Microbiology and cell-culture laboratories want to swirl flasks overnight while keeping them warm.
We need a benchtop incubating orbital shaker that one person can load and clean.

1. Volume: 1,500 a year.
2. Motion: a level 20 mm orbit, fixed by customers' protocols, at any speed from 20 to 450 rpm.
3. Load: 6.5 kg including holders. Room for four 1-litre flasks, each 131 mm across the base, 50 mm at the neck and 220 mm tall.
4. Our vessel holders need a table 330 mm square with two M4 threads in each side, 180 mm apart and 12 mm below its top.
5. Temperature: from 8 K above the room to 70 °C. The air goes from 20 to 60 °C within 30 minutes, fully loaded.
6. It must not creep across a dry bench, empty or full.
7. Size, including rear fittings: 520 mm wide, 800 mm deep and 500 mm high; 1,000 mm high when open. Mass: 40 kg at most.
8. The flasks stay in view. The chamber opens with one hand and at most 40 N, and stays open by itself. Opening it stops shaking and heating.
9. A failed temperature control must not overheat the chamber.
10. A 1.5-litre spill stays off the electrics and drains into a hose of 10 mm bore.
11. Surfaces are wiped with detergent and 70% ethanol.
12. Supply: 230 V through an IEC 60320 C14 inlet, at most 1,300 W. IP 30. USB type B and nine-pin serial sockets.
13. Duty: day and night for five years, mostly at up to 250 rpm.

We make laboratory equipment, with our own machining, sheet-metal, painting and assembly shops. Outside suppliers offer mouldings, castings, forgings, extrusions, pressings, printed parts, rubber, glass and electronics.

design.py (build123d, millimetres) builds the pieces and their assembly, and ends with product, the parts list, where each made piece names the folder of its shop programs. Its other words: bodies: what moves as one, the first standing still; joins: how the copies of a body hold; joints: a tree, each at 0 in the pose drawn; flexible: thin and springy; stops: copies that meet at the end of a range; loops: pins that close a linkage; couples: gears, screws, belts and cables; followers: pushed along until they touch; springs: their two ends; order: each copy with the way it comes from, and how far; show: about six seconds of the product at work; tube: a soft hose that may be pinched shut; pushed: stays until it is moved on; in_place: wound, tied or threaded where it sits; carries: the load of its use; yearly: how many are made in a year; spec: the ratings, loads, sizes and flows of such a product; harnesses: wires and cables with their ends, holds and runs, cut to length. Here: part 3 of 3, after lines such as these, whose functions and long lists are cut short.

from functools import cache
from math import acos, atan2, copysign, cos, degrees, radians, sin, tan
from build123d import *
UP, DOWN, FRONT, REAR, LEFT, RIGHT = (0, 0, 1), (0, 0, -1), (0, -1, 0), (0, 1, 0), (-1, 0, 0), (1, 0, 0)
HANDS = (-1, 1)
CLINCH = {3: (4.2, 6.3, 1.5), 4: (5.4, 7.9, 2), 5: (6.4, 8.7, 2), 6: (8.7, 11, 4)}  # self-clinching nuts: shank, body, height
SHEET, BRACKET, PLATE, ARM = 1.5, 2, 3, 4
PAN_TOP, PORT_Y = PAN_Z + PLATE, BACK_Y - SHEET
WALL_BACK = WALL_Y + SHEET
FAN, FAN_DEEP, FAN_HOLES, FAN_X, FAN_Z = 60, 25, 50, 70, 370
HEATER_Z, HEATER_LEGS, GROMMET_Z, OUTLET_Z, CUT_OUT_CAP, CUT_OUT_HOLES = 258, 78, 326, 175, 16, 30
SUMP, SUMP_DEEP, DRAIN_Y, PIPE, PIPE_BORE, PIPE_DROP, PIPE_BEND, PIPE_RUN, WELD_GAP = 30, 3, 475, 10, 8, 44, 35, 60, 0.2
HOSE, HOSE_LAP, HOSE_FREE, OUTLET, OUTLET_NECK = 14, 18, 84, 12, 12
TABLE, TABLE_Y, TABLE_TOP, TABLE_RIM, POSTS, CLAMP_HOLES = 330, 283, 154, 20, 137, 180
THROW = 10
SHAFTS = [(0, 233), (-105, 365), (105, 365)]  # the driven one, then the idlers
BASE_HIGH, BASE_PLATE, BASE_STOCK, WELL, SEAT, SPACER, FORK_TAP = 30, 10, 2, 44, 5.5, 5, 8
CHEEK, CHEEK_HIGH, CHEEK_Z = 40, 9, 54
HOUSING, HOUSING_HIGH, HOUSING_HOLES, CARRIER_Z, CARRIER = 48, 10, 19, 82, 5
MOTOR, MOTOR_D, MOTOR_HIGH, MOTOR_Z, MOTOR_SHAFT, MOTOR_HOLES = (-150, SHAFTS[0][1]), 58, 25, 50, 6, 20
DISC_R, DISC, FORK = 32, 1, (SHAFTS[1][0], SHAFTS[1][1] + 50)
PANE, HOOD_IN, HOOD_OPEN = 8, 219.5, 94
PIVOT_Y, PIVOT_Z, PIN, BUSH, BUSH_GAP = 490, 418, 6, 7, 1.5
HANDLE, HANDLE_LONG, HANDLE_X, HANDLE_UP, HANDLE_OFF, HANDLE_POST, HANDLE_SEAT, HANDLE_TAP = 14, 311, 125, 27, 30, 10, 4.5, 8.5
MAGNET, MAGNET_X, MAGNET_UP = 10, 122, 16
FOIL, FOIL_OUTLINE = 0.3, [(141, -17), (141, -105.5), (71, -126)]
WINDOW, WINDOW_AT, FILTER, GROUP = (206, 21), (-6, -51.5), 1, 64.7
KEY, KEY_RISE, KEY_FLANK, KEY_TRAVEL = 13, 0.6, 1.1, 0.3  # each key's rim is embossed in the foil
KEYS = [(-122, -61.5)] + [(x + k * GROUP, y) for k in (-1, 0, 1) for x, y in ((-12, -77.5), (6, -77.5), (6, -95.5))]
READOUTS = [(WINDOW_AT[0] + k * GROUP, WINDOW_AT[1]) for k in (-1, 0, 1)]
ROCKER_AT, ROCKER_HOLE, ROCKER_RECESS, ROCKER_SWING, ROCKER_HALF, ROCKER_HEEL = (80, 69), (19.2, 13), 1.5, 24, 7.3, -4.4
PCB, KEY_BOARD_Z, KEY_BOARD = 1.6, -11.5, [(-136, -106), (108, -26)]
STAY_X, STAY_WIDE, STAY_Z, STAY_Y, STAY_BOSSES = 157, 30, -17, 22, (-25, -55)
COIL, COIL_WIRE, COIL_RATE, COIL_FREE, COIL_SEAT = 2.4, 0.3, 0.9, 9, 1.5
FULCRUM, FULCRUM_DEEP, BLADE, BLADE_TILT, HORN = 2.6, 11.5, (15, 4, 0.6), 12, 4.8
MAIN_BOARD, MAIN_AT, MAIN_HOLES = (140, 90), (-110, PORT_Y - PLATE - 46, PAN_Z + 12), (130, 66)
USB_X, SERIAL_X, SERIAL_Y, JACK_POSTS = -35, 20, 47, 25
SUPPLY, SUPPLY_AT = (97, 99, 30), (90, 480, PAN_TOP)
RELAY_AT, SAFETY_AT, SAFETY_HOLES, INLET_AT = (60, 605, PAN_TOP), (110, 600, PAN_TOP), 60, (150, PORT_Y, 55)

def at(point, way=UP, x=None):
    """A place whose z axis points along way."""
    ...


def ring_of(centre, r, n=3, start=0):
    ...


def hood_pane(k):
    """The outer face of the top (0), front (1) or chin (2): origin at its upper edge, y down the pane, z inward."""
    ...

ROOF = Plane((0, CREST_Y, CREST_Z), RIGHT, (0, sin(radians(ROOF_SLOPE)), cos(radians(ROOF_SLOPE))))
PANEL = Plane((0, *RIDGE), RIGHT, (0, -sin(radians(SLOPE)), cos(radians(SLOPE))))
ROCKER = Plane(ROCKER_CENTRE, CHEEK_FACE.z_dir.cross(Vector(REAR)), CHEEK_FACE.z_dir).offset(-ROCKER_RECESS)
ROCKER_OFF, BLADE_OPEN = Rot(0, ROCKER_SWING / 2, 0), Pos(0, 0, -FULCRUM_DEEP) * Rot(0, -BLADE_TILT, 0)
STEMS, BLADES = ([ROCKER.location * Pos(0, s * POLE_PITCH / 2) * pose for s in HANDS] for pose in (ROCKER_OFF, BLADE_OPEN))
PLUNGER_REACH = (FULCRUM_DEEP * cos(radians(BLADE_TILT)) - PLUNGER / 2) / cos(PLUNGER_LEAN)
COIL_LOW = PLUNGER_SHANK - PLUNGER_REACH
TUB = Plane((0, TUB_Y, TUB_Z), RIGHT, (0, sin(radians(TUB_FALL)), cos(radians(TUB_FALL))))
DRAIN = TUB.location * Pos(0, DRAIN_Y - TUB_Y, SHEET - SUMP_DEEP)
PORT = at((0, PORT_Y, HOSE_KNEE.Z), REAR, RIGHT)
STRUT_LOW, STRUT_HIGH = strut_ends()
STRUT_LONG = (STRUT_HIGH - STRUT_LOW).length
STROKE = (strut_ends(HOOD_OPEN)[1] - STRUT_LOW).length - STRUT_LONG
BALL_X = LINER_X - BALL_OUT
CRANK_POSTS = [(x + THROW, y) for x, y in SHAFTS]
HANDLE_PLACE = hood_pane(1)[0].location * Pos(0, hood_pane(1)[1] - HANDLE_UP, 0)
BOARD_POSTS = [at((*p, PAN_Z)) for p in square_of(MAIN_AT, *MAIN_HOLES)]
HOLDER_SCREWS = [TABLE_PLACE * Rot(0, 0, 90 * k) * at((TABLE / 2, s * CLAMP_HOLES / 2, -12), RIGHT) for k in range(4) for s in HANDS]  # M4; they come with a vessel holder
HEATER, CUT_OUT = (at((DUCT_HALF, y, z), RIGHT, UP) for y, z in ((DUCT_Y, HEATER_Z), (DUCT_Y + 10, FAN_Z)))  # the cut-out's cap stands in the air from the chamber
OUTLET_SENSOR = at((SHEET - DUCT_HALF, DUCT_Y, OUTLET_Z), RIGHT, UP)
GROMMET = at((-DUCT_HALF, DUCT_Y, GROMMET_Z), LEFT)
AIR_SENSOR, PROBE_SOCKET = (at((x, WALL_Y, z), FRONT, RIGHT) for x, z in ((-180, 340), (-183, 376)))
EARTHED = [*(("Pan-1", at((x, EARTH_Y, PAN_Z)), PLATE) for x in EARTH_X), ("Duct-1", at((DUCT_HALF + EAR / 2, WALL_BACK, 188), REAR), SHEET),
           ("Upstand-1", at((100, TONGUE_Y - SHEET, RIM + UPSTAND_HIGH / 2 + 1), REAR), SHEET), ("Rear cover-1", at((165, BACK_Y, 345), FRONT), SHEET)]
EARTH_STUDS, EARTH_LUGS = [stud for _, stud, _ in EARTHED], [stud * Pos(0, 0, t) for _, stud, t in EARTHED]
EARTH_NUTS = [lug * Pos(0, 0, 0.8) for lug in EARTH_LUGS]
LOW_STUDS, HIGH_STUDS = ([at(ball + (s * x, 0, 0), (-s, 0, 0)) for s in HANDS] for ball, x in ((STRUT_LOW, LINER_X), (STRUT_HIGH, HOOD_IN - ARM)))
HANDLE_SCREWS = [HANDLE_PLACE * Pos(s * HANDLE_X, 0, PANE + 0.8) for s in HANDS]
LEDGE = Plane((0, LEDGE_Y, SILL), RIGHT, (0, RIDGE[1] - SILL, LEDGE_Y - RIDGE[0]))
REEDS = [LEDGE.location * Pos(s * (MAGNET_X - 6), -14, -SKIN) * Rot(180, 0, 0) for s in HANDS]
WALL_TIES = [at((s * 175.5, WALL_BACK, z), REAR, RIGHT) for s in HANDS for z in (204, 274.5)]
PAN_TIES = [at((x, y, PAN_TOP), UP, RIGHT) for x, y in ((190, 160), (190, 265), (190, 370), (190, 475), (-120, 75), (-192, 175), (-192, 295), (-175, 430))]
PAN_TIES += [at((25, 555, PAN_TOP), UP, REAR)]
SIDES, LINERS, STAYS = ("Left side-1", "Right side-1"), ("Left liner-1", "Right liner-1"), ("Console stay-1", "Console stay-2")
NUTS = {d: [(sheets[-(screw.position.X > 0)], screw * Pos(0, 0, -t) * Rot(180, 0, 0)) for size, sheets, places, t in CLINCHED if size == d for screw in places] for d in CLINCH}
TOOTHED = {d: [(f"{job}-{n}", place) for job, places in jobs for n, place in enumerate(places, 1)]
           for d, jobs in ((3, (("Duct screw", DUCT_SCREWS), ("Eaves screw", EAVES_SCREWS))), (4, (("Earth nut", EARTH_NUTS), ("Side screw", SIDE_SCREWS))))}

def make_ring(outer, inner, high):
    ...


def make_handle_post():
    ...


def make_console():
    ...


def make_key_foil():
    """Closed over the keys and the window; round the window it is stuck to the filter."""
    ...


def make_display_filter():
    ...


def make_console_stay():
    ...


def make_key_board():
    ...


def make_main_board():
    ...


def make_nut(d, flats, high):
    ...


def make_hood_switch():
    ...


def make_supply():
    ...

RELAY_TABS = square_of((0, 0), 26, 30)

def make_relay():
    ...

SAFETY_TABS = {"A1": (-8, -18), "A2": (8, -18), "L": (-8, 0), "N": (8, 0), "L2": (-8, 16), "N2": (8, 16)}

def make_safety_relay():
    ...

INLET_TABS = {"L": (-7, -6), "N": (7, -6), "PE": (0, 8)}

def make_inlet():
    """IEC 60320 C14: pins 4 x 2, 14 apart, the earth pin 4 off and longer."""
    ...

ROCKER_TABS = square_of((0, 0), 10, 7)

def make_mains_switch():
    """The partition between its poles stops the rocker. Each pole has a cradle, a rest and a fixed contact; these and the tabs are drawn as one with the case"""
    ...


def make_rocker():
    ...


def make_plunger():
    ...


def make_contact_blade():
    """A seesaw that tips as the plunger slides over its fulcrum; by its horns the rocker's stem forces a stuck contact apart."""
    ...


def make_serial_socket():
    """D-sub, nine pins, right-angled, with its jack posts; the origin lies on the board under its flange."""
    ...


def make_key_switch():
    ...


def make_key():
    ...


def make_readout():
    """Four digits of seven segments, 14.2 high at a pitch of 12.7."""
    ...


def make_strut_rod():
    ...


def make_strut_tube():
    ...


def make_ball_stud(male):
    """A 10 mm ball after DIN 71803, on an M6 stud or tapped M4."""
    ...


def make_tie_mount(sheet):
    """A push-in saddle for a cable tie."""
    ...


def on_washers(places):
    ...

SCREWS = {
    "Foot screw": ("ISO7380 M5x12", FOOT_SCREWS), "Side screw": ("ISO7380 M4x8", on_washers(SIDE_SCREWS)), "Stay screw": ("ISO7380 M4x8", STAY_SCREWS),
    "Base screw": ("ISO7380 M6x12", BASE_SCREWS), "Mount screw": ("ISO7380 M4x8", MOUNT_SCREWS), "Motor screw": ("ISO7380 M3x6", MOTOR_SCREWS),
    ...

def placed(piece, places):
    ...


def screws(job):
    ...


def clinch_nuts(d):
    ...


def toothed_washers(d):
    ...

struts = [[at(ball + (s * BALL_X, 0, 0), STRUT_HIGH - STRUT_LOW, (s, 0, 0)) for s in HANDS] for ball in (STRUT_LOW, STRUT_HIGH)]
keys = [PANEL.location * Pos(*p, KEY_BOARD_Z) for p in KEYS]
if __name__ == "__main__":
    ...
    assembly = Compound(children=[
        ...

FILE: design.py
        *placed(make_handle_post(), [HANDLE_PLACE * Pos(s * HANDLE_X, 0, HANDLE_SEAT - HANDLE_OFF) for s in HANDS]),  # Handle post
        *placed(make_ring(9, 4.3, 0.8), [screw * Pos(0, 0, -0.8) for screw in HANDLE_SCREWS]),  # Handle washer
        *placed(make_ring(MAGNET, 0, 5), [hood_pane(2)[0].location * Pos(s * MAGNET_X, hood_pane(2)[1] - MAGNET_UP) for s in HANDS]),  # Magnet
        *placed(make_strut_rod(), struts[0]),  # Gas spring rod
        *placed(make_strut_tube(), struts[1]),  # Gas spring tube
        *placed(make_ball_stud(True), LOW_STUDS),  # Lower ball stud
        *placed(make_ball_stud(False), HIGH_STUDS),  # Upper ball stud
        PANEL.location * make_console(),  # Console-1
        PANEL.location * Pos(0, 0, -FOIL) * make_key_foil(),  # Key foil-1
        PANEL.location * Pos(*WINDOW_AT, -FOIL - FILTER) * make_display_filter(),  # Display filter-1
        PANEL.location * Pos(0, 0, KEY_BOARD_Z - PCB) * make_key_board(),  # Key board-1
        *placed(make_readout(), [PANEL.location * Pos(*p, KEY_BOARD_Z) for p in READOUTS]),  # LED display
        *placed(make_key_switch(), keys),  # Key switch
        *placed(make_key(), keys),  # Key
        *placed(make_console_stay(), [Pos(s * STAY_X, 0) for s in HANDS]),  # Console stay
        ROCKER.location * make_mains_switch(),  # Mains switch-1
        ROCKER.location * ROCKER_OFF * make_rocker(),  # Rocker-1
        *placed(make_ring(COIL, COIL - 2 * COIL_WIRE, COIL_SEAT - COIL_LOW), [stem * Pos(0, 0, COIL_LOW) for stem in STEMS]),  # Plunger spring
        *placed(make_plunger(), [stem * Pos(0, 0, -PLUNGER_REACH) for stem in STEMS]),  # Plunger
        *placed(make_contact_blade(), BLADES),  # Contact blade
        *placed(make_hood_switch(), REEDS),  # Hood switch
        Pos(*MAIN_AT) * make_main_board(),  # Main board-1
        Pos(*MAIN_AT) * Pos(SERIAL_X, SERIAL_Y, PCB) * make_serial_socket(),  # Serial socket-1
        *placed(make_ring(4.2, 3, 12), BOARD_POSTS),  # Board standoff
        Pos(*SUPPLY_AT) * make_supply(),  # Power supply-1
        Pos(*RELAY_AT) * make_relay(),  # Heater relay-1
        Pos(*SAFETY_AT) * make_safety_relay(),  # Safety relay-1
        at(INLET_AT, REAR, LEFT) * make_inlet(),  # Mains inlet-1
        *placed(make_ring(4, 0, 12), EARTH_STUDS),  # Earth stud
        *placed(make_nut(4, 7, 3.2), on_washers(EARTH_NUTS)),  # Earth nut
        *toothed_washers(3),  # Toothed washer M3
        *toothed_washers(4),  # Toothed washer M4
        *clinch_nuts(3),  # Clinch nut M3
        *clinch_nuts(4),  # Clinch nut M4
        *clinch_nuts(5),  # Clinch nut M5
        *clinch_nuts(6),  # Clinch nut M6
        *placed(make_tie_mount(SHEET), WALL_TIES),  # Wall tie mount
        *placed(make_tie_mount(PLATE), PAN_TIES),  # Pan tie mount
        *screws("Foot screw"),  # Foot screw
        *screws("Outrigger screw"),  # Outrigger screw
        *screws("Side screw"),  # Side screw
        *screws("Stay screw"),  # Stay screw
        *screws("Base screw"),  # Base screw
        *screws("Mount screw"),  # Mount screw
        *screws("Motor screw"),  # Motor screw
        *screws("Supply screw"),  # Supply screw
        *screws("Relay screw"),  # Relay screw
        *screws("Inlet screw"),  # Inlet screw
        *screws("Board screw"),  # Board screw
        *screws("Shaft screw"),  # Shaft screw
        *screws("Weight screw"),  # Weight screw
        *screws("Pulley screw"),  # Pulley screw
        *screws("Disc screw"),  # Disc screw
        *screws("Fork screw"),  # Fork screw
        *screws("Housing screw"),  # Housing screw
        *screws("Standoff screw"),  # Standoff screw
        *screws("Table screw"),  # Table screw
        *screws("Tray screw"),  # Tray screw
        *screws("Liner screw"),  # Liner screw
        *screws("Wall screw"),  # Wall screw
        *screws("Duct screw"),  # Duct screw
        *screws("Box screw"),  # Box screw
        *screws("Box floor screw"),  # Box floor screw
        *screws("Fan screw"),  # Fan screw
        *screws("Cut-out screw"),  # Cut-out screw
        *screws("Shield screw"),  # Shield screw
        *screws("Roof screw"),  # Roof screw
        *screws("Cover screw"),  # Cover screw
        *screws("Eaves screw"),  # Eaves screw
        *screws("Leg screw"),  # Leg screw
        *screws("Bar screw"),  # Bar screw
        *screws("Middle screw"),  # Middle screw
        *screws("Arm screw"),  # Arm screw
        *screws("Stud screw"),  # Stud screw
        *screws("Handle screw"),  # Handle screw
        *screws("Key board screw"),  # Key board screw
        *screws("Console screw"),  # Console screw
        *screws("Set screw"),  # Set screw
    ])


def copies(name, *numbers):
    """The names of the given copies of a piece; of all of them, for a screw."""
    return [f"{name}-{n}" for n in numbers or range(1, len(SCREWS[name][1]) + 1)]


def put(names, way=UP, travel=60, **more):
    return {"put": [names] if isinstance(names, str) else names, "from": [round(v, 4) for v in way], "travel": travel, **more}


def put_along(places, travel):
    """The steps that put each named copy in along its own axis, one for each direction."""
    ways = {}
    for name, place in places:
        ways.setdefault(tuple(round(v, 4) + 0 for v in Plane(place).z_dir), []).append(name)
    return [put(names, way, travel) for way, names in ways.items()]


def washers(under):
    return put_along([(f"Toothed washer M{d}-{n}", place) for d in TOOTHED for n, (name, place) in enumerate(TOOTHED[d], 1) if name in under], 15)


def drive(job, *numbers):
    """The steps that drive these screws, with their washers."""
    size, places = SCREWS[job]
    names = [(f"{job}-{n}", places[n - 1]) for n in numbers or range(1, len(places) + 1)]
    return washers(dict(names)) + put_along(names, float(size.partition("x")[2]) + 2)


def earthed(*numbers):
    """The steps that put washer and nut on these earth studs."""
    nuts = [(f"Earth nut-{n}", EARTH_NUTS[n - 1]) for n in numbers]
    return washers(dict(nuts)) + put_along(nuts, 15)


def clinched(sheet, *steps):
    """The group of a sheet with its nuts pressed in, and what else goes on it at the bench."""
    nuts = [(f"Clinch nut M{d}-{n}", place) for d in NUTS for n, (name, place) in enumerate(NUTS[d], 1) if name == sheet]
    return {"group": sheet.lower(), "steps": [put(sheet), *put_along(nuts, 10), *steps]}


def rings(*numbers):
    return copies("Outer ring", *numbers) + copies("Inner ring", *numbers)


def made(material, finish, *names):
    return {name: {"folder": name.lower().replace(" ", "_"), "material": material, "finish": finish} for name in names}


def hinge(name, on, moves, point, axis=UP, **more):
    return {"name": name, "type": "hinge", "on": on, "moves": moves, "at": list(point), "axis": list(axis), **more}


def thread(d, pitch, start, end, male=False):
    return {"male": male, "d": d, "pitch": pitch, "from": start, "to": end}


def xyz(vector):
    return [round(v, 2) + 0 for v in vector]


def end(on, by, point, out, **more):
    return {"on": on, "by": by, "at": xyz(point), "out": xyz(out), **more}


def terminals(on, by, place, pins):
    """Single terminals at named points of a place, whose z axis is the way that the wires leave."""
    points = {name: (place * Pos(*p)).position for name, p in pins.items()}
    return end(on, by, sum(points.values(), Vector()) / len(points), Plane(place).z_dir, pins={name: xyz(p) for name, p in points.items()})


def plug(board, reference):
    return {"board": f"{board} board-1", "ref": reference}


def tie(sheet, n, aside=0, **more):
    saddle = Plane((PAN_TIES if sheet == "Pan" else WALL_TIES)[n - 1])
    return {"tie": f"{sheet} tie mount-{n}", "at": xyz(saddle.from_local_coords((aside, 0, 8.5))), "along": xyz(saddle.y_dir), **more}


def pair(net, a, b, size, colours, amps):
    """Both wires from pins 1 and 2 of one end to those of another."""
    return [[name, f"{a}.{k}", f"{b}.{k}", f"{size} {colour}", amps] for k, name, colour in zip((1, 2), net, colours)]


SUPPLY_BLOCK = at(Vector(SUPPLY_AT) + (0, SUPPLY[1] / 2, 13), REAR, RIGHT)
RELAY_TOP, SAFETY_TOP = (Pos(*p) * Pos(0, 0, 26) for p in (RELAY_AT, SAFETY_AT))
WALL_ON, TRAY_ON = {"after": "@inner wall-1"}, {"after": "@tray"}
LIVE, NEUTRAL, EARTH = (f"0.75 mm2 silicone {colour}" for colour in ("brown", "blue", "green-yellow"))
CONSOLE_NETS = {"+5V": "red", "GND": "black", "SCK": "yellow", "MOSI": "green", "MISO": "blue", "LOAD": "white", "KEYS": "grey"}
HARNESSES = [
    {"name": "Mains", "after": "Board screw-1",
     "ends": {"inlet": terminals("Mains inlet-1", "spade 6.3", at(INLET_AT, REAR, LEFT) * Pos(0, 0, -31) * Rot(0, 180, 0), {k: (-x, y) for k, (x, y) in INLET_TABS.items()}),
              "switch": terminals("Mains switch-1", "spade 4.8", ROCKER.location * Pos(0, 0, -16) * Rot(0, 180, 0), dict(zip(("L", "N", "L1", "N1"), ROCKER_TABS))),
              "supply": terminals("Power supply-1", "ferrule", SUPPLY_BLOCK, {"L": (38, 0), "N": (28.5, 0), "PE": (19, 0)}),
              "relay": terminals("Heater relay-1", "spade 6.3", RELAY_TOP, {"1": RELAY_TABS[3], "2": RELAY_TABS[1]}),
              "safety": terminals("Safety relay-1", "spade 6.3", SAFETY_TOP, {k: SAFETY_TABS[k] for k in ("L", "N", "L2", "N2")}),
              **{f"pan{n}": end(f"Earth stud-{n}", "ring M4", EARTH_LUGS[n - 1].position, FRONT, row=UP) for n in (1, 2, 3)},
              "duct": end("Earth stud-4", "ring M4", EARTH_LUGS[3].position, DOWN, row=REAR, **WALL_ON),
              "tray": end("Earth stud-5", "ring M4", EARTH_LUGS[4].position, RIGHT, row=REAR, **TRAY_ON),
              "cover": end("Earth stud-6", "ring M4", EARTH_LUGS[5].position, DOWN, row=FRONT, after="@rear cover-1"),
              "heater": end("Heater-1", "spade 6.3", (HEATER * Pos(-HEATER_LEGS / 2, 0, 19)).position, RIGHT, **WALL_ON),
              "cut-out": end("Cut-out-1", "spade 6.3", (CUT_OUT * Pos(0, 5, 15)).position, RIGHT, **WALL_ON)},
     "holds": {**{f"t{n}": tie("Pan", n) for n in (1, 2, 3, 4)}, "w3": tie("Wall", 3, **WALL_ON), "w4": tie("Wall", 4, **WALL_ON),
               "a": {"at": [178, 512, 38], "along": REAR}, "b": {"at": [165, 560, 66], "along": [0, 0.8, 0.6]}, "c": {"at": [168, 590, 112], "along": UP},
               "d": {"at": [138, 614, 95], "along": [-0.8, 0.6, 0]}},
     "runs": [{"via": ["switch", 125, "t1", 108, "t2", 108, "t3", 108, "t4", 42, "a"], "cover": "sleeve"}, ["a", 80, "supply"], ["a", 54, "pan1"], ["a", 55, "pan2"], ["a", 65, "pan3"],
              ["a", 65, "b", 51, "inlet"], ["b", 75, "d", 49, "safety"], ["d", 110, [90, 628, 98], "relay"], ["b", 60, "c", 90, [155, 565, 145], "duct"], ["c", 75, [150, 612, 116], "tray"],
              ["c", 110, "w3", 73, "w4", 115, "cut-out"], ["w3", 35, "heater"], ["w4", 150, "cover"]],
     # The safety relay parts both poles of the heater; the inlet's earth has a stud to itself, and each bond starts from the pan
     "wires": [["L", "inlet.L", "switch.L", LIVE, 4.9], ["N", "inlet.N", "switch.N", NEUTRAL, 4.9],
               ["L1", "switch.L1", "safety.L", LIVE, 4.9], ["N1", "switch.N1", "safety.N", NEUTRAL, 4.9],
               ["L1", "safety.L", "supply.L", LIVE, 0.5], ["N1", "safety.N", "supply.N", NEUTRAL, 0.5],
               ["L2", "safety.L2", "relay.1", LIVE, 4.4], ["L3", "relay.2", "cut-out.1", LIVE, 4.4], ["N2", "safety.N2", "heater.1", NEUTRAL, 4.4],
               *(["PE", f"pan{n}.1", to, EARTH] for n, to in ((1, "inlet.PE"), (2, "duct.1"), (2, "tray.1"), (3, "supply.PE"), (3, "cover.1")))]},
    {"name": "Heater link", "after": "Cut-out screw-1",
     "ends": {"cut-out": end("Cut-out-1", "spade 6.3", (CUT_OUT * Pos(0, -5, 15)).position, RIGHT),
              "heater": end("Heater-1", "spade 6.3", (HEATER * Pos(HEATER_LEGS / 2, 0, 19)).position, RIGHT)},
     "runs": [["cut-out", 100, "heater"]], "wires": [["L4", "cut-out.1", "heater.1", LIVE, 4.4]]},
    {"name": "Supply lead", "after": "Board screw-1",
     "ends": {"supply": terminals("Power supply-1", "ferrule", SUPPLY_BLOCK, {"1": (-28.5, 0), "2": (-19, 0)}), "board": plug("Main", "J1")},
     "holds": {"t9": tie("Pan", 9)}, "runs": [{"via": ["supply", 55, "t9", 100, "board"], "cover": "twisted"}], "wires": pair(("VIN", "GND"), "supply", "board", "AWG18", ("red", "black"), 2.4)},
    {"name": "Relay lead", "after": "Board screw-1",
     "ends": {"relay": terminals("Heater relay-1", "spade 6.3", RELAY_TOP, {"1": RELAY_TABS[2], "2": RELAY_TABS[0]}), "board": plug("Main", "J2"),
              "coil": terminals("Safety relay-1", "spade 6.3", SAFETY_TOP, {k: SAFETY_TABS[k] for k in ("A1", "A2")})},
     "holds": {"a": {"at": [20, 580, 84], "along": RIGHT}},
     "runs": [{"via": ["board", 95, "a"], "cover": "twisted"}, ["a", 55, "relay"], ["a", 110, [75, 570, 88], "coil"]],
     "wires": [*pair(("+24V", "RELAY"), "relay", "board", "AWG22 600 V", ("red", "violet"), 0.01),
               ["+24V", "coil.A1", "board.3", "AWG22 600 V red", 0.08], ["COIL", "coil.A2", "board.4", "AWG22 600 V orange", 0.08]]},
    {"name": "Drive and console", "after": "Board screw-1",
     "ends": {"J3": plug("Main", "J3"), "J4": plug("Main", "J4"), "J5": plug("Main", "J5"), "keys": plug("Key", "J1"),
              "motor": end("Motor-1", "lead", (MOTOR[0] - MOTOR_D / 2, MOTOR[1], MOTOR_Z - 12), LEFT, row=REAR, pitch=2),
              "fork": end("Fork sensor-1", "lead", (FORK[0], FORK[1] + 4, PAN_TOP + BASE_HIGH + 9), REAR, row=RIGHT, pitch=2)},
     "holds": {**{f"t{n}": tie("Pan", n) for n in (5, 6, 7, 8)}, "a": {"at": [-145, 525, 55], "along": FRONT}},
     "runs": [["J3", 48, "a"], ["J4", 58, "a"], ["J5", 50, "a"], ["a", 120, "fork"], ["t7", 75, "motor"],
              {"via": ["a", 110, "t8", 142, "t7", 124, "t6", 135, "t5", 105, "keys"], "cover": "braid"}],
     "wires": [*pair(("+24V", "GND"), "J3", "motor", "AWG22", ("red", "black"), 1.9),
               ["DRIVE", "J3.3", "motor.3", "AWG26 blue", 0.01], ["TACHO", "J3.4", "motor.4", "AWG26 white", 0.01], ["BRAKE", "J3.5", "motor.5", "AWG26 green", 0.01],
               *pair(("+5V", "GND"), "J4", "fork", "AWG26", ("red", "black"), 0.02), ["SPEED", "J4.3", "fork.3", "AWG26 yellow", 0.01],
               *([net, f"J5.{k}", f"keys.{k}", f"AWG24 {colour}", 0.45 if k < 3 else 0.01] for k, (net, colour) in enumerate(CONSOLE_NETS.items(), 1))]},
    {"name": "Fan leads", "after": "Fan screw-1",
     "ends": {**{ref: {**plug("Main", ref), "fitted_in_place": True, "after": "Wall screw-1"} for ref in ("J6", "J7")},
              **{f"fan{n}": end(f"Fan-{n}", "lead", (s * (FAN_X - 20), WALL_BACK + 5, FAN_Z - FAN / 2), DOWN, row=REAR, pitch=2) for n, s in enumerate(HANDS, 1)}},
     "holds": {"w1": tie("Wall", 1, 2, after="@duct-1"), "w2": tie("Wall", 2, 2, after="@duct-1"), "a": {"at": [-168, 590, 85], "along": UP},
               "grommet": {"by": "Grommet-1", "at": xyz(GROMMET.position), "along": RIGHT, "after": "@duct-1"},
               "foil": {"by": "tape", "on": "Inner wall-1", "at": [-75, WALL_BACK + 2.5, GROMMET_Z], "along": RIGHT}},
     "runs": [["J6", 50, "a"], ["J7", 50, "a"], {"via": ["a", 135, "w1", 73, "w2", 78, "grommet", 70, "foil"], "cover": "sleeve"}, ["foil", 40, "fan1"], ["foil", 140, "fan2"]],
     "wires": [[net, f"J{n + 5}.{k}", f"fan{n}.{k}", f"AWG26 PTFE {colour}", amps] for n in (1, 2)
               for k, (net, colour, amps) in enumerate((("+24V", "red", 0.2), ("FAN", "black", 0.2), (f"TURNS{n}", "yellow", 0.001)), 1)]},
    {"name": "Sensor leads", "after": "Sensor nut-1",
     "ends": {"J8": plug("Main", "J8"),
              "air": end("Air sensor-1", "lead", (AIR_SENSOR * Pos(0, 0, -12)).position, REAR, row=RIGHT, pitch=2),
              "probe": end("Probe socket-1", "solder", (PROBE_SOCKET * Pos(0, 0, -14)).position, REAR, row=RIGHT, pitch=3),
              "outlet": end("Outlet sensor-1", "lead", (OUTLET_SENSOR * Pos(0, 0, -12)).position, LEFT, row=REAR, pitch=2)},
     "holds": {"w1": tie("Wall", 1, -2), "w2": tie("Wall", 2, -2), "a": {"at": [-183, 575, 140], "along": UP}},
     "runs": [{"via": ["J8", 115, [-183, 595, 90], "a", 80, "w1", 73, "w2"], "cover": "twisted"}, ["a", 60, "outlet"], ["w2", 80, "air"], ["w2", 130, [-183, 575, 345], "probe"]],
     "wires": [[net, f"J8.{2 * n + k}", f"{sensor}.{k}", f"AWG26 PTFE {colour}", 0.001] for n, sensor in enumerate(("air", "probe", "outlet"))
               for k, net, colour in ((1, sensor.upper(), "white"), (2, "GND", "red"))]},

    *({"name": f"Hood switch {n}", "after": "Key board screw-1",
       "ends": {"reed": end(f"Hood switch-{n}", "lead", (reed * Pos(-s * 11.5, 0, 3)).position, (-s, 0, 0), row=xyz(LEDGE.y_dir), pitch=2), "board": plug("Key", f"J{n + 1}")},
       "runs": [["reed", 60, "board"]], "wires": pair((f"HOOD{n}", "GND"), "reed", "board", "AWG26", ("grey", "grey"), 0.001)} for n, (s, reed) in enumerate(zip(HANDS, REEDS), 1)),
]

BLUE, PALE = "#5d83c8 paint", "#dedcd8 paint"
STRUT = {"bought": f"gas spring 100 N, 6/15, stroke 100, {STRUT_LONG + STROKE:.0f} long, stainless, with DIN 71802 ball joints", "material": "stainless steel 304"}
BEARING = {"bought": "BEARING 6001-2RS C3", "material": "bearing steel 100Cr6", "finish": "steel"}
MACHINE_FOOT = {"bought": "machine foot 40 x 19.5, hard, with a bonded rubber sole 3 thick"}
FOAM = {"bought": "self-adhesive soft EPDM foam strip 8 x 8, 4 kPa at 30%", "material": "foam", "finish": "black rubber"}
MOTOR_UNIT = {"bought": "brushless motor 24 V 45 W 3000 rpm, with its own driver, PWM and brake inputs and tacho output"}
MAINS_SWITCH = {"bought": f"two-pole rocker switch 250 V 10 A, 5 N, snap-in 19.2 x 13, springs {COIL_RATE} N/mm, free length {COIL_FREE}", "finish": "black plastic", "material": "PA6"}
SWITCH_WORKS = [name for piece in ("Plunger spring", "Plunger", "Contact blade") for name in copies(piece, 1, 2)]
KEY_SWITCH = {"bought": "tactile switch 6 x 6, 1.6 N, with a round cap", "material": "PA6"}
CRANK_NAMES, SIDE_NAMES = ("crank", "left idler", "right idler"), ("left", "right")
PANEL_UP, PANEL_DOWN, HOOD_FRONT = tuple(PANEL.z_dir), tuple(-PANEL.z_dir), tuple(-hood_pane(1)[0].z_dir)
TEN, GRIP = range(1, len(KEYS) + 1), (HANDLE_PLACE * Pos(0, 0, -HANDLE_OFF)).position

product = {
    "name": "Benchtop incubating orbital shaker",
    "yearly": 1500,
    "pieces": {
        **made("steel DC01", BLUE, "Left side", "Right side", "Roof", "Rear cover"),
        **made("steel DC01", PALE, "Inner wall", "Air box", "Air box floor"),
        **made("structural steel S355", PALE, "Left liner", "Right liner"),
        **made("steel DC01", "zinc steel", "Pan", "Duct", "Motor mount", "Console stay"),
        **made("structural steel S355", "chrome", "Left hinge arm", "Right hinge arm", "Clamp plate"),
        **made("structural steel S355", "zinc steel", "Outrigger"),
        **made("mild steel S235", "zinc steel", "Drive plate", "Counterweight"),
        **made("free-cutting steel 11SMnPb30", "zinc steel", "Bearing housing", "Outer spacer", "Inner spacer"),
        **made("steel C45", "steel", "Eccentric"),
        **made("cast iron", "dark grey paint", "Drive base"),
        **made("stainless steel 304", "stainless steel", "Speed disc"),
        **made("stainless steel 303", "stainless steel", "Standoff", "Handle post", "Sleeve"),
        **made("stainless steel 303", "chrome", "Handle"),
        **made("aluminium 6061-T6", "aluminium", "Pulley", "Motor pulley"),
        **made("aluminium 6063-T6", "aluminium", "Hinge bar"),
        **made("aluminium 5052-H32", "#c2bfba paint", "Table"), **made("aluminium 5052-H32", PALE, "Spill tray", "Upstand"),
        **made("aluminium 6063-T6", PALE, "Collar"), **made("aluminium 3003-H14", PALE, "Drain pipe"), **made("aluminium 5052-H32", "aluminium", "Heat shield"),
        **made("rubber EPDM", "black rubber", "Corner pad"), **made("silicone", "white rubber", "Slinger"),
        **made("PC", "clear", "Hood top", "Hood front", "Hood chin", "Hood side"), **made("acrylic", "clear", "Display filter"),
        **made("ABS V0", BLUE, "Console"),
        **made("PET", "clear", "Key foil"),  # printed on its back except over the window; the print is not drawn
        **made("FR4", "green", "Main board"), **made("FR4", "black plastic", "Key board"),
        **{job: {"bought": name, "finish": "stainless steel"} for job, (name, _) in SCREWS.items()},
        "Liner screw": {"bought": SCREWS["Liner screw"][0], "finish": "blackened steel"},
        "Seal": {**FOAM, "grams": 6}, "Front seal": {**FOAM, "grams": 4},
        "Foot": {**MACHINE_FOOT, "material": "PA6-GF30", "finish": "black plastic"}, "Foot pad": {**MACHINE_FOOT, "material": "rubber NBR", "finish": "black rubber"},
        "Liner standoff": {"bought": "STANDOFF M4x12"}, "Board standoff": {"bought": "STANDOFF M3x12"},
        "Earth stud": {"bought": "STUD M4x12"}, "Earth nut": {"bought": "ISO4032 M4"}, **{f"Clinch nut M{d}": {"bought": f"CLINCH M{d}"} for d in CLINCH},
        **{name: {"bought": f"ISO4035 M{d}", "finish": "stainless steel"} for name, d in (("Heater nut", 12), ("Drain nut", 12), ("Sensor nut", 8))},
        "Hinge pin": {"bought": "half-length grooved pin ISO 8745 6 x 24", "material": "stainless steel 303", "finish": "stainless steel"},
        "Handle washer": {"bought": "NYLON M4"}, "Sealing washer": {"bought": "NYLON M3"}, "Magnet": {"bought": "MAGNET 10x5"},
        "Outer ring": BEARING, "Inner ring": BEARING,  # balls and seals are left out
        "Shaft washer": {"bought": "washer DIN 9021 M5", "material": "mild steel S235", "finish": "zinc steel"},
        **{f"Toothed washer M{d}": {"bought": f"toothed lock washer DIN 6798 A M{d}", "material": "stainless spring steel 301", "finish": "stainless steel"} for d in TOOTHED},
        "Circlip": {"bought": "circlip DIN 472 28 x 1.2", "material": "spring steel", "finish": "blackened steel", "flexible": True},
        "Hinge bush": {"bought": "flanged plain bush 6 x 7 x 4.5", "material": "acetal (POM)", "finish": "black plastic"},
        "Belt": {"bought": "elastic flat belt 6 x 1, endless, 500 long before it is stretched on", "material": "rubber", "finish": "black rubber", "flexible": True},
        "Motor": {**MOTOR_UNIT, "finish": "blackened steel", "grams": 380,
                  "threads": [thread(3, 0.5, [*p, 0], [*p, -6]) for p in ring_of((0, 0), MOTOR_HOLES, 4, 45)]},
        "Motor shaft": {**MOTOR_UNIT, "finish": "steel"},
        "Fork sensor": {"bought": "slotted optical sensor 5 V 0.1 W", "finish": "black plastic", "material": "PC", "grams": 5},
        # The fans blow from the air box into the duct, so they stand before the heater, in air of 80 C at most
        "Fan": {"bought": "axial fan 60 x 25, 24 V 5 W, 65 m3/h, 200 Pa, with tacho, for 105 C", "finish": "black plastic", "material": "PBT-GF30", "grams": 80},
        "Heater": {"bought": "finned tubular heater 230 V 1000 W", "finish": "stainless steel", "material": "stainless steel 304", "grams": 600,
                   "threads": [thread(12, 1.75, [s * HEATER_LEGS / 2, 0, -SHEET], [s * HEATER_LEGS / 2, 0, 10], True) for s in HANDS]},
        "Cut-out": {"bought": "thermal cut-out 90 C, 250 V 10 A, self-holding until the mains is switched off", "finish": "black plastic", "material": "bakelite", "grams": 6},
        "Insulation": {"bought": "self-adhesive glass fibre mat 260 x 248 x 10", "finish": "aluminium", "material": "felt", "grams": 90},
        "Grommet": {"bought": "membrane grommet for a 14 mm hole, pierced for a 3 mm lead", "material": "silicone", "finish": "black rubber"},
        "Air sensor": {"bought": "Pt1000 air probe M8, with leads", "finish": "blackened steel", "material": "stainless steel 304", "grams": 10,
                       "threads": [thread(8, 1.25, [0, 0, 0], [0, 0, -12], True)]},
        # The controller throttles the heater to keep this under the set point + 25 K and under 100 C; past that, or with a fan stalled, it drops the safety relay
        "Outlet sensor": {"bought": "NTC 100k air probe M8 x 100 for 200 C, with leads", "finish": "stainless steel", "material": "stainless steel 304", "grams": 14,
                          "threads": [thread(8, 1.25, [0, 0, 0], [0, 0, -12], True)]},
        "Probe socket": {"bought": "panel socket M8 for a Pt1000 probe, two poles", "finish": "blackened steel", "material": "brass C360", "grams": 8,
                         "threads": [thread(8, 1.25, [0, 0, 0], [0, 0, -14], True)]},
        "Drain outlet": {"bought": "bulkhead hose connector M12 for 10 mm hoses", "finish": "white plastic", "material": "PP",
                         "threads": [thread(OUTLET, 1.75, [0, 0, 0], [0, 0, -OUTLET_NECK], True)]},
        "Drain hose": {"bought": "silicone hose 10 x 14", "material": "silicone", "finish": "white rubber", "tube": HOSE, "flexible": True},
        "Hose clip": {"bought": "spring hose clip 14", "material": "stainless spring steel 301", "finish": "stainless steel", "flexible": True},
        "Gas spring rod": {**STRUT, "finish": "chrome", "grams": 45},
        "Gas spring tube": {**STRUT, "finish": "#77746f paint", "grams": 90},
        "Lower ball stud": {**STRUT, "finish": "stainless steel", "threads": [thread(6, 1, [0, 0, 0], [0, 0, -9], True)]},
        "Upper ball stud": {**STRUT, "finish": "stainless steel", "threads": [thread(4, 0.7, [0, 0, 0], [0, 0, 5.5])]},
        "LED display": {"bought": "red LED display, four digits of 14.2 mm, 0.3 W", "finish": "black plastic", "inside": "#ff2010 plastic", "material": "PC", "grams": 8},
        "Key switch": {**KEY_SWITCH, "finish": "black plastic"}, "Key": {**KEY_SWITCH, "finish": "#b9c0dc plastic"},
        "Mains switch": MAINS_SWITCH, "Rocker": MAINS_SWITCH, "Plunger": {**MAINS_SWITCH, "finish": "white plastic", "material": "acetal (POM)"},
        "Contact blade": {**MAINS_SWITCH, "finish": "brass", "material": "brass C260"},
        "Plunger spring": {**MAINS_SWITCH, "finish": "steel", "material": "spring steel"},
        "Hood switch": {"bought": "self-adhesive reed switch, with leads", "finish": "black plastic", "material": "PA6", "grams": 3},
        "Power supply": {"bought": "enclosed power supply 230 V to 24 V 75 W", "finish": "aluminium", "material": "aluminium 5052-H32", "grams": 250,
                         "threads": [thread(3, 0.5, [0, s * 27.5, 0], [0, s * 27.5, 5]) for s in HANDS]},
        "Heater relay": {"bought": "solid-state relay 240 V 10 A, 24 V input", "finish": "black plastic", "material": "PBT-GF30", "grams": 90},
        "Safety relay": {"bought": "two-pole power relay 250 V 20 A, coil 24 V 1.9 W, with flanges and tabs", "finish": "black plastic", "material": "PBT-GF30", "grams": 70},
        "Mains inlet": {"bought": "mains inlet IEC 60320 C14 with filter and two fuses T6.3 A", "finish": "black plastic", "material": "PA6", "grams": 50},
        "Serial socket": {"bought": "D-sub socket, nine pins, right-angled, for a board", "finish": "zinc steel", "material": "PBT-GF30", "grams": 9},
        "Wall tie mount": {"bought": "push-in cable tie mount for 1.5 mm sheet", "finish": "black plastic", "material": "PA6"},
        "Pan tie mount": {"bought": "push-in cable tie mount for 3 mm sheet", "finish": "black plastic", "material": "PA6"},
    },
    "bodies": {
        "frame": ["Pan-1"],
        "crank": ["Eccentric-1", "Inner spacer-1", *copies("Inner ring", 1, 2, 7), *copies("Shaft washer", 1, 4), *copies("Shaft screw", 1, 4),
                  "Pulley-1", "Counterweight-1", *copies("Weight screw"), *copies("Pulley screw")],
        "left idler": ["Eccentric-2", "Inner spacer-2", *copies("Inner ring", 3, 4, 8), *copies("Shaft washer", 2, 5), *copies("Shaft screw", 2, 5), "Speed disc-1", *copies("Disc screw")],
        "right idler": ["Eccentric-3", "Inner spacer-3", *copies("Inner ring", 5, 6, 9), *copies("Shaft washer", 3, 6), *copies("Shaft screw", 3, 6)],
        "table": ["Table-1", "Drive plate-1", *copies("Standoff", 1, 2, 3, 4), *copies("Slinger", 1, 2, 3, 4), *copies("Bearing housing", 1, 2, 3), *copies("Outer ring", 7, 8, 9),
                  *copies("Housing screw"), *copies("Standoff screw"), *copies("Table screw"), *copies("Clinch nut M4", *range(1, len(HOLDER_SCREWS) + 1))],
        "rotor": ["Motor shaft-1", "Motor pulley-1", "Set screw-1"],
        "hood": ["Hood top-1", "Hood front-1", "Hood chin-1", "Left hinge arm-1", "Right hinge arm-1", "Handle-1", *copies("Arm screw"), *copies("Handle screw"), *copies("Stud screw"), *copies("Sleeve", 1, 2, 3, 4),
                 *(name for piece in ("Hood side", "Clamp plate", "Hinge bush", "Handle post", "Handle washer", "Magnet", "Upper ball stud") for name in copies(piece, 1, 2))],
        **{f"{hand} {end}": copies(f"Gas spring {end}", n) for n, hand in enumerate(SIDE_NAMES, 1) for end in ("rod", "tube")},
        "rocker": ["Rocker-1", *copies("Plunger spring", 1, 2)],
        **{f"{piece.lower()} {n}": copies(piece, n) for piece in ("Plunger", "Contact blade") for n in (1, 2)},
        **{f"key {n}": copies("Key", n) for n in TEN},
    },
    "joins": [
        *([f"Hood side-{n}", f"Hood {pane}-1", "glue"] for n in (1, 2) for pane in ("top", "front", "chin")),  # cement for polycarbonate
        ["Hood top-1", "Hood front-1", "glue"], ["Hood front-1", "Hood chin-1", "glue"],
        *([f"Magnet-{n}", "Hood chin-1", "glue"] for n in (1, 2)),
        *([f"Hinge pin-{n}", "Hinge bar-1", "press"] for n in (1, 2)),
        *([f"Hinge bush-{n}", f"{hand.title()} hinge arm-1", "press"] for n, hand in enumerate(SIDE_NAMES, 1)),
        *([f"Seal-{n}", seat, "glue"] for n, side in enumerate(SIDES, 1) for seat in ("Spill tray-1", f"Corner pad-{n}", side)),
        *([f"Corner pad-{n}", seat, "glue"] for n in (1, 2) for seat in ("Spill tray-1", "Upstand-1")),
        *([name, "Spill tray-1", "weld"] for name in ("Upstand-1", "Drain pipe-1", *copies("Collar", 1, 2, 3, 4))),  # TIG all round, then leak-tested
        *([f"Slinger-{n}", f"Standoff-{n}", "press"] for n in range(1, 5)),
        # Standoffs, nuts and studs are clinched: the sheet flows into an undercut that is not drawn
        *([f"Liner standoff-{n}", "Left liner-1" if n < 3 else "Right liner-1", "press"] for n in range(1, 5)),
        *([f"Board standoff-{n}", "Pan-1", "press"] for n in range(1, 5)),
        *([f"Clinch nut M{d}-{n}", sheet, "press"] for d in NUTS for n, (sheet, _) in enumerate(NUTS[d], 1)),
        *([f"Earth stud-{n}", sheet, "press"] for n, (sheet, *_) in enumerate(EARTHED, 1)),
        *([f"Outer ring-{n}", "Drive base-1", "press"] for n in range(1, 7)),
        *([f"Outer ring-{n + 6}", f"Bearing housing-{n}", "press"] for n in (1, 2, 3)),
        *([f"Circlip-{n}", "Drive base-1", "snap"] for n in (1, 2, 3)),
        *([f"Wall tie mount-{n}", "Inner wall-1", "snap"] for n in range(1, 5)),
        *([f"Pan tie mount-{n}", "Pan-1", "snap"] for n in range(1, len(PAN_TIES) + 1)),
        ["Grommet-1", "Duct-1", "snap"], ["Insulation-1", "Duct-1", "glue"], ["Mains switch-1", "Console-1", "snap"],
        ["Drain hose-1", "Drain pipe-1", "press"], ["Drain hose-1", "Drain outlet-1", "press"], *([f"Hose clip-{n}", "Drain hose-1", "clamp"] for n in (1, 2)),
        ["Front seal-1", "Spill tray-1", "glue"], ["Key foil-1", "Console-1", "glue"], ["Key foil-1", "Display filter-1", "glue"], ["Display filter-1", "Console-1", "glue"],
        *([f"Hood switch-{n}", "Console-1", "glue"] for n in (1, 2)),
        *([name, "Key board-1", "solder"] for name in copies("LED display", 1, 2, 3) + copies("Key switch", *TEN)),
        ["Serial socket-1", "Main board-1", "solder"],
    ],
    "joints": [
        hinge("motor", "frame", "rotor", (*MOTOR, MOTOR_Z)),
        *(hinge(name, "frame", name, (*p, CHEEK_Z)) for name, p in zip(CRANK_NAMES, SHAFTS)),
        hinge("orbit", "crank", "table", (*CRANK_POSTS[0], CARRIER_Z)),
        # Both gas springs carry the hood from about 45 degrees up; lower down, its weight shuts it
        hinge("hood", "frame", "hood", (0, PIVOT_Y, PIVOT_Z), LEFT, range=[0, HOOD_OPEN], holds_by=["Gas spring tube-1", "Gas spring rod-1"]),
        *(hinge(f"{hand} ball", "frame", f"{hand} rod", STRUT_LOW + (s * BALL_X, 0, 0), RIGHT) for s, hand in zip(HANDS, SIDE_NAMES)),
        *({"name": f"{hand} gas spring", "type": "slide", "on": f"{hand} rod", "moves": f"{hand} tube", "at": list(STRUT_HIGH + (s * BALL_X, 0, 0)), "axis": UP,
           "range": [0, round(STROKE, 2)]} for s, hand in zip(HANDS, SIDE_NAMES)),
        hinge("mains switch", "frame", "rocker", ROCKER.origin, -ROCKER.y_dir, range=[0, ROCKER_SWING], holds_by=["Plunger-1", "Contact blade-1"]),
        *(hinge(f"contact blade {n}", "frame", f"contact blade {n}", blade.position, ROCKER.y_dir, range=[0, 2 * BLADE_TILT]) for n, blade in enumerate(BLADES, 1)),
        *({"name": f"plunger {n}", "type": "slide", "on": "rocker", "moves": f"plunger {n}", "at": list((stem * Pos(0, 0, COIL_LOW)).position), "axis": list(Plane(stem).z_dir),
           "range": [0, 1]} for n, stem in enumerate(STEMS, 1)),
        *({"name": f"key {n}", "type": "slide", "on": "frame", "moves": f"key {n}", "at": list(PANEL.from_local_coords(p)), "axis": PANEL_DOWN, "range": [0, KEY_TRAVEL]}
          for n, p in enumerate(KEYS, 1)),
    ],
    "loops": [
        *({"between": ["table", name], "at": [*p, CARRIER_Z], "axis": UP} for name, p in zip(CRANK_NAMES[1:], CRANK_POSTS[1:])),
        *({"between": ["hood", f"{hand} tube"], "at": list(STRUT_HIGH + (s * BALL_X, 0, 0)), "axis": RIGHT} for s, hand in zip(HANDS, SIDE_NAMES)),
    ],
    "couples": [{"follows": "crank", "drive": "motor", "between": ["Pulley-1", "Motor pulley-1"], "belt": "Belt-1"}],
    "followers": [*({"joint": f"contact blade {n}", "between": [f"Contact blade-{n}", "Rocker-1"], "pushed": True} for n in (1, 2)),
                  *({"joint": f"plunger {n}", "between": [f"Plunger-{n}", f"Contact blade-{n}"], "toward": -1} for n in (1, 2))],
    "springs": [{"copy": f"Plunger spring-{n}", "from": ["rocker", list((stem * Pos(0, 0, COIL_SEAT)).position)], "to": [f"plunger {n}", list((stem * Pos(0, 0, COIL_LOW)).position)]}
                for n, stem in enumerate(STEMS, 1)],
    "stops": [*({"joint": "mains switch", "at": angle, "between": ["Rocker-1", "Mains switch-1"]} for angle in (0, ROCKER_SWING)),
              *({"joint": f"contact blade {n}", "at": angle, "between": [f"Contact blade-{n}", "Mains switch-1"]} for n in (1, 2) for angle in (0, 2 * BLADE_TILT)),
              {"joint": "hood", "at": 0, "between": ["Hood side-1", "Seal-1"]},  # it lies on all three seals
              {"joint": "hood", "at": HOOD_OPEN, "between": ["Gas spring rod-1", "Gas spring tube-1"]}],  # both springs are then fully out
    "order": [
        *clinched("Pan-1", put(copies("Board standoff", 1, 2, 3, 4) + copies("Earth stud", 1, 2, 3), DOWN))["steps"],
        put(copies("Pan tie mount", *range(1, len(PAN_TIES) + 1))),
        put(copies("Foot", 1, 2, 3, 4) + copies("Foot pad", 1, 2, 3, 4), DOWN), *drive("Foot screw"),
        put(copies("Outrigger", 1, 2), DOWN), *drive("Outrigger screw"),
        {"group": "drive", "steps": [
            put("Drive base-1"), put(rings(1, 3, 5)), put(copies("Outer spacer", 1, 2, 3) + copies("Inner spacer", 1, 2, 3)), put(rings(2, 4, 6)), put(copies("Circlip", 1, 2, 3)),
            put(copies("Eccentric", 1, 2, 3)), put(copies("Shaft washer", 1, 2, 3), DOWN), *drive("Shaft screw", 1, 2, 3),
            {"group": "flywheel", "steps": [put("Pulley-1"), put("Counterweight-1"), *drive("Pulley screw")]}, put("@flywheel"), *drive("Weight screw"),
            put("Speed disc-1"), *drive("Disc screw"), put("Fork sensor-1", REAR), *drive("Fork screw")]},
        put("@drive"), *drive("Base screw"),
        {"group": "motor", "steps": [put("Motor mount-1"), put(["Motor-1", "Motor shaft-1"], DOWN), *drive("Motor screw"), put("Motor pulley-1"), *drive("Set screw")]},
        put("@motor", UP, 150), {"put": ["Belt-1"], "in_place": "wound"}, *drive("Mount screw"),  # the endless belt is stretched over the weight
        {"group": "housings", "steps": [put(copies("Bearing housing", 1, 2, 3)), put(rings(7, 8, 9))]},
        put("@housings"), put(copies("Shaft washer", 4, 5, 6)), *drive("Shaft screw", 4, 5, 6),
        {"group": "carrier", "steps": [put("Drive plate-1"), put(copies("Standoff", 1, 2, 3, 4)), *drive("Standoff screw")]},
        put("@carrier"), *drive("Housing screw"),  # tightened while the cranks are turned by hand, so that each housing stays where its pin puts it
        put(["Power supply-1", "Heater relay-1", "Safety relay-1"]), *drive("Supply screw"), *drive("Relay screw"),
        put("Drain outlet-1", REAR), put("Drain nut-1", FRONT),
        put("Mains inlet-1", REAR), *drive("Inlet screw"),
        {"group": "controller", "steps": [put("Main board-1"), put("Serial socket-1")]},
        {"put": ["@controller"], "path": [[0, -12, 0], [0, 0, 80]]}, *drive("Board screw"),
        {"group": "console", "steps": [
            put("Console-1"), put("Display filter-1", PANEL_UP), put("Key foil-1", PANEL_UP), put(["Mains switch-1", "Rocker-1", *SWITCH_WORKS], ROCKER.z_dir),
            put(copies("Hood switch", 1, 2), -LEDGE.z_dir, 20),
            {"group": "key board", "steps": [put("Key board-1"), put(copies("LED display", 1, 2, 3), PANEL_UP), put(copies("Key switch", *TEN) + copies("Key", *TEN), PANEL_UP)]},
            put("@key board", PANEL_DOWN, 120), *drive("Key board screw"),
            *(step for stay in STAYS for step in (clinched(stay), put(f"@{stay.lower()}", PANEL_DOWN, 120))), *drive("Console screw")]},
        put("@console", UP, 150), *drive("Stay screw"),
        *earthed(1, 2, 3), clinched("Left side-1"), put("@left side-1", LEFT), *drive("Side screw", 1, 2, 3),
        {"group": "tray", "steps": [put("Spill tray-1"), clinched("Upstand-1", put("Earth stud-5", FRONT, 20)), put("@upstand-1"), put(copies("Collar", 1, 2, 3, 4)),
                                    put("Drain pipe-1", -TUB.z_dir), put(copies("Corner pad", 1, 2))]},
        {"put": ["@tray"], "path": [[18, 0, 0], [0, 0, 420]]}, *earthed(5),
        {"put": ["Drain hose-1"], "in_place": "threaded"}, {"put": copies("Hose clip", 1, 2), "in_place": "opened"},  # from the open side and back
        clinched("Right side-1"), put("@right side-1", RIGHT), *drive("Side screw", 4, 5, 6), put(copies("Sealing washer", 1, 2, 3, 4)), *drive("Tray screw"),
        clinched("Left liner-1", put(copies("Liner standoff", 1, 2), RIGHT)), put("@left liner-1", RIGHT),
        clinched("Right liner-1", put(copies("Liner standoff", 3, 4), LEFT)), put("@right liner-1", LEFT), *drive("Liner screw"),
        clinched("Inner wall-1", put(copies("Wall tie mount", 1, 2, 3, 4) + copies("Fan", 1, 2), REAR), *drive("Fan screw"),
                 put("Air box floor-1", FRONT), *drive("Box floor screw"),
                 clinched("Duct-1", put("Earth stud-4", FRONT, 20), put("Grommet-1", LEFT), put("Outlet sensor-1", RIGHT, 20), put("Sensor nut-3", LEFT),
                          {"put": ["Heater-1"], "path": [[-28, 0, 0], [0, -80, 0]]},
                          put(copies("Heater nut", 1, 2) + ["Cut-out-1"], RIGHT), *drive("Cut-out screw"), put("Insulation-1", REAR),
                          clinched("Heat shield-1"), put("@heat shield-1", FRONT), *drive("Shield screw")),
                 put("@duct-1", REAR), *drive("Duct screw"), put("Air box-1", FRONT, 120), *drive("Box screw")),
        put("@inner wall-1", UP, 350), *drive("Wall screw"), put(["Air sensor-1", "Probe socket-1"], FRONT), put(copies("Sensor nut", 1, 2), REAR),
        *earthed(4), clinched("Roof-1"), put("@roof-1"), *drive("Roof screw"),
        clinched("Rear cover-1", put("Earth stud-6", REAR), *earthed(6)), put("@rear cover-1", ROOF.y_dir, 60), *drive("Cover screw"), *drive("Eaves screw"), *drive("Leg screw"),
        put(copies("Slinger", 1, 2, 3, 4)),
        clinched("Table-1"), put("@table-1"), *drive("Table screw"), put(copies("Seal", 1, 2), (0, -0.6, 0.8)), put("Front seal-1"),
        # The ball studs are screwed in alone, and the springs are clipped on to them last, with the hood held open
        *(put([f"{piece}-{n}" for piece in ("Gas spring rod", "Gas spring tube", "Lower ball stud", "Upper ball stud")], way, 20) for n, way in ((1, RIGHT), (2, LEFT))),
        {"group": "hood", "steps": [
            put("Hood side-1"), put("Hood front-1", RIGHT), put(["Hood top-1", "Hood chin-1"], RIGHT, 450), put("Hood side-2", RIGHT),
            put(copies("Sleeve", 1, 3), LEFT), put(copies("Sleeve", 2, 4), RIGHT),
            put(copies("Magnet", 1, 2), hood_pane(2)[0].z_dir), put(copies("Handle post", 1, 2), HOOD_FRONT), put("Handle-1", HOOD_FRONT),
            put(copies("Handle washer", 1, 2), hood_pane(1)[0].z_dir), *drive("Handle screw"),
            {"group": "hinge", "steps": [
                put("Hinge bar-1"), put("Hinge pin-1", LEFT), put("Hinge pin-2", RIGHT),
                *(step for n, (hand, way) in enumerate((("Left", LEFT), ("Right", RIGHT)), 1) for step in (
                    {"group": f"{hand} arm", "steps": [put(f"{hand} hinge arm-1"), put(f"Hinge bush-{n}", -Vector(way))]}, put(f"@{hand} arm", way)))]},
            put("@hinge", REAR), put(copies("Clamp plate", 1, 2), REAR), *drive("Arm screw")]},
        put("@hood", (0, -0.3, 0.95), 450), *drive("Bar screw"), *drive("Middle screw"), *drive("Stud screw"),
    ],
    "show": [{"move": {"mains switch": ROCKER_SWING}, "seconds": 0.3},
             {"move": {"hood": HOOD_OPEN}, "seconds": 1.5}, {"move": {"hood": 0}, "seconds": 1.2}, {"move": {"key 5": KEY_TRAVEL}, "seconds": 0.2},
             {"move": {"key 5": 0}, "light": True, "seconds": 0.2}, {"move": {"motor": 8640}, "seconds": 3, "steady": True}],
    "harnesses": HARNESSES,
    "carries": [{"on": ["Table-1"], "newtons": 74}],
    "spec": {
        "size": [465, 762, 430], "grams": 35400, "volts": 230, "watts": 1120, "ip": 30, "rpm": 500, "range_c": [5, 80], "hot": {"Heater-1": 300},
        "mates": [["Clinch nut M4-1", "M4"]],
        "wetted": ["Table-1", "Spill tray-1", "Upstand-1", "Collar-1", "Drain pipe-1", "Drain hose-1", "Drain outlet-1"], "meets": ["water", "ethanol"],
        # The tray is an open basin that drains by its fall
        "flows": [{"of": "water", "bar": 0, "in": xyz((DRAIN * Pos(0, 0, -2)).position), "out": xyz((PORT * Pos(0, 0, 15)).position), "bore": PIPE_BORE}],
        "work": [{"drive": "motor", "by": "motor", "out": "crank", "newtons": 400, "rated": 140}],
        "loads": [{"on": "Handle-1", "newtons": 100, "way": UP}, {"joint": "hood", "newtons": 100}, {"on": "Console-1", "newtons": 150, "way": PANEL_DOWN}],
        "acts": [
            {"act": "switch on", "joint": "mains switch", "from": 0, "to": ROCKER_SWING, "grip": "Rocker-1", "at": xyz(ROCKER.from_local_coords((-6, 0, 4.5))),
             "hold": "Console-1", "by": [*copies("Plunger spring", 1, 2), *([f"Plunger-{n}", f"Contact blade-{n}"] for n in (1, 2))],
             "curve": [[0, 4.8], [10, 3.2], [14, -1], [23, -1.9], [ROCKER_SWING, 4]], "source": "worked"},
            {"act": "door", "joint": "hood", "from": 0, "to": HOOD_OPEN, "grip": "Handle-1", "at": xyz(GRIP), "hold": "Pan-1",
             "by": ["Gas spring tube-1", "Gas spring tube-2"], "curve": [[0, 21], [25, 7], [50, -2], [75, -9], [HOOD_OPEN, -13]], "source": "worked"},
            {"act": "shift the table by hand", "joint": "crank", "from": 0, "to": 180, "grip": "Table-1", "at": [THROW, TABLE_Y - TABLE / 2, TABLE_TOP - 10], "hold": "Pan-1",
             "by": ["belt, bearing grease and the motor's cogging"], "curve": [[0, 7], [15, 5], [180, 5]], "source": "worked"},
            {"act": "shut the hood", "joint": "hood", "from": HOOD_OPEN, "to": 0, "grip": "Handle-1", "at": xyz(GRIP), "hold": "Pan-1",
             "by": ["Gas spring tube-1", "Gas spring tube-2"], "curve": [[HOOD_OPEN, 17], [75, 13], [50, 7], [25, -4], [0, -20]], "source": "worked"},
            {"act": "key press", "joint": "key 5", "from": 0, "to": KEY_TRAVEL, "grip": "Key-5", "at": xyz(PANEL.from_local_coords((*KEYS[4], 0))), "hold": "Console-1",
             "by": ["the bought switch's snap dome, and the foil over it"], "curve": [[0, 0], [0.17, 3.2], [0.25, 2.9], [KEY_TRAVEL, 4.5]], "source": "worked"},
        ],
    },
}
